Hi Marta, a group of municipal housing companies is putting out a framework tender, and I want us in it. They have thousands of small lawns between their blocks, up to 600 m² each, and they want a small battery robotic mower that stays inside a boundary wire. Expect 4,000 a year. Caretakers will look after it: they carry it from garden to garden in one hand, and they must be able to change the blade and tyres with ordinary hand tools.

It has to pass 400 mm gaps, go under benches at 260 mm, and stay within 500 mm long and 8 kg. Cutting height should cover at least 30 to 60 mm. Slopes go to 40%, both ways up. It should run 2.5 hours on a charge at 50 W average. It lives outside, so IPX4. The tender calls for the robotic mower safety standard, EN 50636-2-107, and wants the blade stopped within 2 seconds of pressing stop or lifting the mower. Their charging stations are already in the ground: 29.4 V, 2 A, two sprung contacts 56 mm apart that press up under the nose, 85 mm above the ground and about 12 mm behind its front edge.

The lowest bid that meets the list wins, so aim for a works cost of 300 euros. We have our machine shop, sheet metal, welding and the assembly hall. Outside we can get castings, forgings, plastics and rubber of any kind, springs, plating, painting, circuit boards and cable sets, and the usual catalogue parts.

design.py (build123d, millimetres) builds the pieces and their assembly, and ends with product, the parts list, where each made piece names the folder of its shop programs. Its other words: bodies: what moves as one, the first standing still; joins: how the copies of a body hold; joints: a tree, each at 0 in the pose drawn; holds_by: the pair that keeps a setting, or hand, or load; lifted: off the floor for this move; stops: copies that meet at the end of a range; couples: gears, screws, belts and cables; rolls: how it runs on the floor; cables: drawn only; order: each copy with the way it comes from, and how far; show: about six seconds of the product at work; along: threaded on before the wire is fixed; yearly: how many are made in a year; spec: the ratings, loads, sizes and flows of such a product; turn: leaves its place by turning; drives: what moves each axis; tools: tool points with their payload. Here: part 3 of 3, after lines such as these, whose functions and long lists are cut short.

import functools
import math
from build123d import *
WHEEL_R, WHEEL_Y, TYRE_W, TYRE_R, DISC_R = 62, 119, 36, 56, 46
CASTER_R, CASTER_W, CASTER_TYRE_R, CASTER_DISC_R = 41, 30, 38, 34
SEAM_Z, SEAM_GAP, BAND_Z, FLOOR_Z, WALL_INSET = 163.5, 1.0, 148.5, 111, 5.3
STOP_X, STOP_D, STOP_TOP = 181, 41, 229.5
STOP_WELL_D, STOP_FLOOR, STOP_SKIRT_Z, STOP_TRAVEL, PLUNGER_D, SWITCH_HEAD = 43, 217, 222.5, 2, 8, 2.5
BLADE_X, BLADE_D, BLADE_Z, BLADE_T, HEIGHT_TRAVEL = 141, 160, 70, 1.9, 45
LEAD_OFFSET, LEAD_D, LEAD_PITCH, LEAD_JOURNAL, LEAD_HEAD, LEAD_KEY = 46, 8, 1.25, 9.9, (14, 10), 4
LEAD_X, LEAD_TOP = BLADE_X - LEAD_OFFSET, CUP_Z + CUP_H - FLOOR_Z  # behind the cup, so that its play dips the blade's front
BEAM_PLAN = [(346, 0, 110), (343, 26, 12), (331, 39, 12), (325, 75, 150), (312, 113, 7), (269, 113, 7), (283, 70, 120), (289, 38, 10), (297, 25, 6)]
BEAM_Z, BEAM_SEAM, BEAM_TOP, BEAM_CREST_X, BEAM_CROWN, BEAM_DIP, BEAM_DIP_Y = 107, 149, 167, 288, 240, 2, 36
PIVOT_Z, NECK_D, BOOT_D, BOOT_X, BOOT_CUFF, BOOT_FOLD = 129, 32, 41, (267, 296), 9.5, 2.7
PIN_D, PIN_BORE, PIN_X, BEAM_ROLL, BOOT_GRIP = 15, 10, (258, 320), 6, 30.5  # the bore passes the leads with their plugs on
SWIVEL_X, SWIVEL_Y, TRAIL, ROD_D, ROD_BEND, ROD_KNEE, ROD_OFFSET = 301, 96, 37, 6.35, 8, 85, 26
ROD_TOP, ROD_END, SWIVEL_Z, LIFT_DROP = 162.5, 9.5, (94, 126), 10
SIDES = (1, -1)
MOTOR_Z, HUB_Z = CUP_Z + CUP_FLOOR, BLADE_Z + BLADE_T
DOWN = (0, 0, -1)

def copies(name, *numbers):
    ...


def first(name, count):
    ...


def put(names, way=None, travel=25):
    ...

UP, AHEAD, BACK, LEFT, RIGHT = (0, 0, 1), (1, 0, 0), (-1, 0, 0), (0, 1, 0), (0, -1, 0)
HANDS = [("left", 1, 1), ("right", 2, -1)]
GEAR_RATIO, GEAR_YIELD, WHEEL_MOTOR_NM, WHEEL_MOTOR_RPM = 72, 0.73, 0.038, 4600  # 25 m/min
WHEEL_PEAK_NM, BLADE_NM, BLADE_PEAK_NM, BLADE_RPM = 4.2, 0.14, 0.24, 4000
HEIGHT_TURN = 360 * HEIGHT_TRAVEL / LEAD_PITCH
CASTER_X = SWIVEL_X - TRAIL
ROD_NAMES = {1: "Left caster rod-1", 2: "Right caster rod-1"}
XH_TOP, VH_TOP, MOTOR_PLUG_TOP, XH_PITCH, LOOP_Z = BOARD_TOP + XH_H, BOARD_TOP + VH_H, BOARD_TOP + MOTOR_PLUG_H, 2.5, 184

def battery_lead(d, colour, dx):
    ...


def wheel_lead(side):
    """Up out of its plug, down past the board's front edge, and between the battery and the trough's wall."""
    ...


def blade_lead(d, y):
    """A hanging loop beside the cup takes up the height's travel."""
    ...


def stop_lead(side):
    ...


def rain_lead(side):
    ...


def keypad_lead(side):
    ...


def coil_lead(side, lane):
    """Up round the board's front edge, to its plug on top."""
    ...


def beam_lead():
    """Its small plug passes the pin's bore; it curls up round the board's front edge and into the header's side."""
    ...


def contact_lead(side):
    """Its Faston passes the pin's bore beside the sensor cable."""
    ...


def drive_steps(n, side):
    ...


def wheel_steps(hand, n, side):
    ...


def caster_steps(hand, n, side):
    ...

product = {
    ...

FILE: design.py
    "joints": [
        *[{"name": f"{hand} wheel", "type": "hinge", "on": "chassis", "moves": f"{hand} wheel", "at": [0, side * WHEEL_Y, WHEEL_R], "axis": [0, 1, 0]} for hand, _, side in HANDS],
        {"name": "height screw", "type": "hinge", "on": "chassis", "moves": "height screw", "at": [LEAD_X, 0, FLOOR_Z], "axis": [0, 0, 1], "range": [0, HEIGHT_TURN]},
        {"name": "cutting height", "type": "slide", "on": "chassis", "moves": "cutter", "at": [BLADE_X, 0, FLOOR_Z], "axis": [0, 0, 1], "range": [-HEIGHT_TRAVEL, 0]},
        {"name": "blade", "type": "hinge", "on": "cutter", "moves": "blade", "at": [BLADE_X, 0, MOTOR_Z], "axis": [0, 0, 1]},
        {"name": "stop button", "type": "slide", "on": "chassis", "moves": "stop button", "at": [STOP_X, 0, STOP_FLOOR], "axis": [0, 0, 1], "range": [-STOP_TRAVEL, 0], "holds_by": ["Stop switch-1", "Stop plunger-1"]},  # the switch's own spring returns it
        # The beam rolls on uneven ground, all wheels on the lawn
        {"name": "beam roll", "type": "hinge", "on": "chassis", "moves": "beam", "at": [BEAM_PLAN[-1][0], 0, PIVOT_Z], "axis": [1, 0, 0], "range": [-BEAM_ROLL, BEAM_ROLL], "holds_by": "load", "lifted": True},
        # The swivels turn without end
        *[{"name": f"{hand} swivel", "type": "turn-slide", "on": "beam", "moves": f"{hand} caster", "at": [SWIVEL_X, side * SWIVEL_Y, BEAM_Z], "axis": [0, 0, 1],
           "range": {"slide": [-LIFT_DROP, 0], "turn": [-180, 180]}, "holds_by": "load", "lifted": True} for hand, _, side in HANDS],
        *[{"name": f"{hand} caster wheel", "type": "hinge", "on": f"{hand} caster", "moves": f"{hand} caster wheel", "at": [CASTER_X, side * SWIVEL_Y, CASTER_R], "axis": [0, 1, 0]} for hand, _, side in HANDS],
    ],
    "couples": [{"follows": "cutting height", "drive": "height screw", "ratio": -LEAD_PITCH / 360, "between": ["Motor cup-1", "Height screw-1"]}],
    "stops": [
        {"joint": "cutting height", "at": -HEIGHT_TRAVEL, "between": ["Motor cup-1", "Height screw-1"]}, {"joint": "cutting height", "at": 0, "between": ["Motor cup-1", "Stop washer-1"]},
        {"joint": "stop button", "at": -STOP_TRAVEL, "between": ["Stop cap-1", "Stop switch-1"]}, {"joint": "stop button", "at": 0, "between": ["Stop plunger-1", "Stop switch-1"]},
        *[{"joint": "beam roll", "at": side * BEAM_ROLL, "between": ["Beam base-1", "Tub-1"]} for side in SIDES],
        *[stop for hand, n, _ in HANDS for stop in ({"joint": f"{hand} swivel.slide", "at": 0, "between": [ROD_NAMES[n], "Beam top-1"]},
                                                   {"joint": f"{hand} swivel.slide", "at": -LIFT_DROP, "between": [f"Rod pin-{n}", f"Swivel bush-{n}"]})],
    ],
    "drives": [
        *[{"joint": f"{hand} wheel", "by": [f"Gearmotor-{n}", f"Gearmotor output-{n}"], "rated": round(WHEEL_MOTOR_NM * GEAR_RATIO * GEAR_YIELD, 1), "peak": WHEEL_PEAK_NM,
           "speed": round(6 * WHEEL_MOTOR_RPM / GEAR_RATIO), "brake": False} for hand, n, _ in HANDS],
        {"joint": "blade", "by": ["Blade motor-1", "Blade rotor-1"], "rated": BLADE_NM, "peak": BLADE_PEAK_NM, "speed": 6 * BLADE_RPM, "brake": False},
    ],
    "tools": [{"on": "Blade-1", "at": [BLADE_X, 0, BLADE_Z], "payload_kg": 0}],
    "rolls": {"along": [1, 0, 0], "wheels": [wheel for hand, n, _ in HANDS for wheel in ([f"{hand} wheel", f"Rear tyre-{n}"], [f"{hand} caster wheel", f"Caster tyre-{n}"])]},
    # Rails: VBAT 25.9 V from the pack, 10 A fuse; DOCK 29.4 V 2 A from the charging contacts, 3 A fuse, bleeder, switch (60 V, at most 0.025 ohm) and diode;
    # +12V 0.5 A, step-down from VBAT or DOCK through a diode each, switched on by the first key or the station and held on by the processor; +3V3 0.1 A, from +12V.
    # Pack: plus, minus and thermistor to J1 of the main board. When its protection has cut it off, the station wakes it through a resistor.
    # Wheel motors (0.9 A, 1.9 A peak): one DRV8412 bridge (3 A, 6 A peak) and one cable of 8 x 0.14 mm2 each, for phases and Hall sensors, on J2 and J3.
    # Blade motor (2.9 A, 4.9 A peak): a third bridge, a cable of 3 x 0.5 mm2 for its phases and one of 5 x 0.14 mm2 for its Hall sensors, on J4.
    # Each bridge has a shunt. The wheels' currents rise at an obstacle and fall when the tail is lifted; the blade's shows thick grass, and limits the motor's heat.
    # Stop switch: two wires to J7. It clears a latch that only the start key sets again. That latch, either lift switch or a broken lift wire turns all three bridges off.
    # Transistors then short the windings, without the processor and also with the mower switched off: the blade stops in under 1.3 s and the wheels drag; there is no other brake.
    # Rain studs: two wires to J8, with a clamp and a filter. Keys, lamps and buzzer: two cables of 5 x 0.14 mm2 to J6.
    # Wire coils and lift switches: on the sensor board, then a cable of 6 x 0.14 mm2 through the beam's pin to J5. Tilt sensor: on the main board.
    # Charging contacts: two wires of 0.5 mm2 through the pin to J9.
    "cables": [
        battery_lead(2.4, "red", -4), battery_lead(2.4, "black", 0), battery_lead(1.4, "white", 4), blade_lead(4.6, 3), blade_lead(3.3, -3), beam_lead(),
        *[route(side) for route in (wheel_lead, stop_lead, rain_lead, keypad_lead, contact_lead) for side in SIDES],
        *[coil_lead(side, lane * XH_PITCH / 2) for side in SIDES for lane in SIDES],
    ],
    "order": [
        put(["Tub-1"]), put(["Breather-1"], DOWN),
        *[step for _, n, side in HANDS for step in drive_steps(n, side)],
        {"group": "cutter", "steps": [put(["Motor cup-1"]), put(["Motor seal-1"], UP, 100), put(["Blade motor-1", "Blade rotor-1"], UP, 120), put(first("Motor screw", 4), DOWN), put(["Shaft seal-1"], DOWN)]},
        {"group": "guide", "steps": [put(["Cup guide-1"]), put(["Well seal-1"], DOWN), put(["Wiper-1"], DOWN), put(["Guide seal-1"], UP, 40)]},
        put(["@guide"], DOWN, 60), put(first("Guide screw", 3), DOWN), put(["@cutter"], UP, 125),
        {"group": "height screw", "steps": [put(["Height screw-1"]), put(["Screw seal-1"], UP, 95)]},
        put(["@height screw"], DOWN, 100), put(["Thrust clip-1"], BACK, 16), put(["Stop washer-1"], UP), put(["Lock nut-1"], UP),
        {"group": "pin", "steps": [put(["Beam pin-1"]), put(["Pin seal-1"], BACK, 15)]}, put(["@pin"], AHEAD, 30), put(["Pin clip-1"], UP, 50), put(["Boot-1"], AHEAD, 60),
        {"group": "beam", "steps": [
            put(["Beam base-1"]), put(["Pivot bush-1"], BACK, 12), {"put": ["Pivot bush-2"], "path": [[7, 0, 0], [0, 0, 40]]},
            put(first("Swivel bush", 2), DOWN, 40), *[{"put": copies("Bush clip", n), "path": [[-9.6, -9.6 * side, 0], [0, 0, 40]]} for _, n, side in HANDS],
            put(first("Charging contact", 2), DOWN, 35), put(first("Contact screw", 2), DOWN),
            put(first("Wire coil", 2), UP, 60), put(list(ROD_NAMES.values()), DOWN, 80), *[put(copies("Rod pin", n), (0, -side, 0), 12) for _, n, side in HANDS],
            put(copies("Rod pin", 3, 4), DOWN, 12), put(first("Lift magnet", 2), UP), put(first("Push-on clip", 2), UP)]},
        put(["@beam"], AHEAD, 45), put(["Pin clip-2"], UP, 40), put(first("Faston", 2), UP, 45), put(["Grommet-1"], BACK, 12),
        {"group": "sensor board", "steps": [put(["Sensor board-1"]), put(copies("Small plug", 3, 4) + ["Sensor plug-1"], UP)]}, put(["@sensor board"], UP, 30),
        put(["Beam top-1"], UP, 30), put(first("Beam screw", 4), DOWN, 50),
        put(["Battery-1"], UP, 95),
        {"group": "strap", "steps": [put(["Battery strap-1"]), put(["Battery pad-1"], DOWN)]}, put(["@strap"], UP), put(first("Strap screw", 2), UP),
        {"group": "main board", "steps": [put(["Main board-1"]), put([*first("Motor plug", 3), "Battery plug-1", "Charge plug-1", *first("Small plug", 2), "Beam plug-1", "Keypad plug-1"], UP)]},
        put(["@main board"], UP), put(first("Board screw", 6), UP), put(["Lid gasket-1"], UP, 40), put(first("Tower seal", 8), UP),

        {"group": "lid", "steps": [
            put(["Lid-1"]), put(["Keypad film-1"], UP), put(["Switch seal-1"], UP), put(["Stop switch-1", "Stop plunger-1"], UP, 30), put(["Switch nut-1"], DOWN), put(["Stop cap-1"], UP),
            put(first("Rain stud", 2), UP), put(first("Ring terminal", 2), DOWN), put(first("Stud nut", 2), DOWN),
            {"group": "keypad board", "steps": [put(["Keypad board-1"]), put(["Keypad plug-2"], DOWN)]}, put(["@keypad board"], DOWN, 55), put(first("Keypad screw", 4), DOWN),
            put(first("Boss seal", 6), UP), put(["Cover plate-1"], UP, 55), put(first("Cover screw", 6), DOWN)]},
        put(["@lid"], UP, 40), put(first("Lid screw", 8), DOWN, 75),
        put(["Blade hub-1"], DOWN), put(["Hub screw-1"], DOWN), put(["Set screw-1"], AHEAD, 12),
        put(["Guard-1"], DOWN, 80), put(first("Guard screw", 4), DOWN), put(["Blade-1"], DOWN, 45), put(first("Blade screw", 4), DOWN),
        *[step for hand in HANDS for step in wheel_steps(*hand) + caster_steps(*hand)],
    ],
    "show": [
        {"move": {"height screw": HEIGHT_TURN * 2 / 3}, "seconds": 1.2},
        {"move": {"roll": 350, "blade": -2880}, "seconds": 2.2, "steady": True},
        {"move": {"left swivel.turn": 180, "right swivel.turn": -180, "blade": -3600}, "seconds": 0.6},
        {"move": {"roll": 150, "blade": -5400}, "seconds": 1.4, "steady": True},
        {"move": {"stop button": -STOP_TRAVEL}, "seconds": 0.3},
        {"move": {"stop button": 0}, "seconds": 0.3},
    ],
    "spec": {
        "size": [420, None, None], "grams": 7000, "volts": 25.9, "watts": 50, "ip": 4, "run_hours": 2.5,
        "loads": [*[{"joint": f"{hand} wheel", "newton_metres": WHEEL_PEAK_NM} for hand, _, _ in HANDS], {"joint": "blade", "newton_metres": BLADE_PEAK_NM}],
        "work": [{"drive": "height screw", "by": "hand", "out": "cutting height", "travel": HEIGHT_TRAVEL, "newtons": 60}],
    },
}
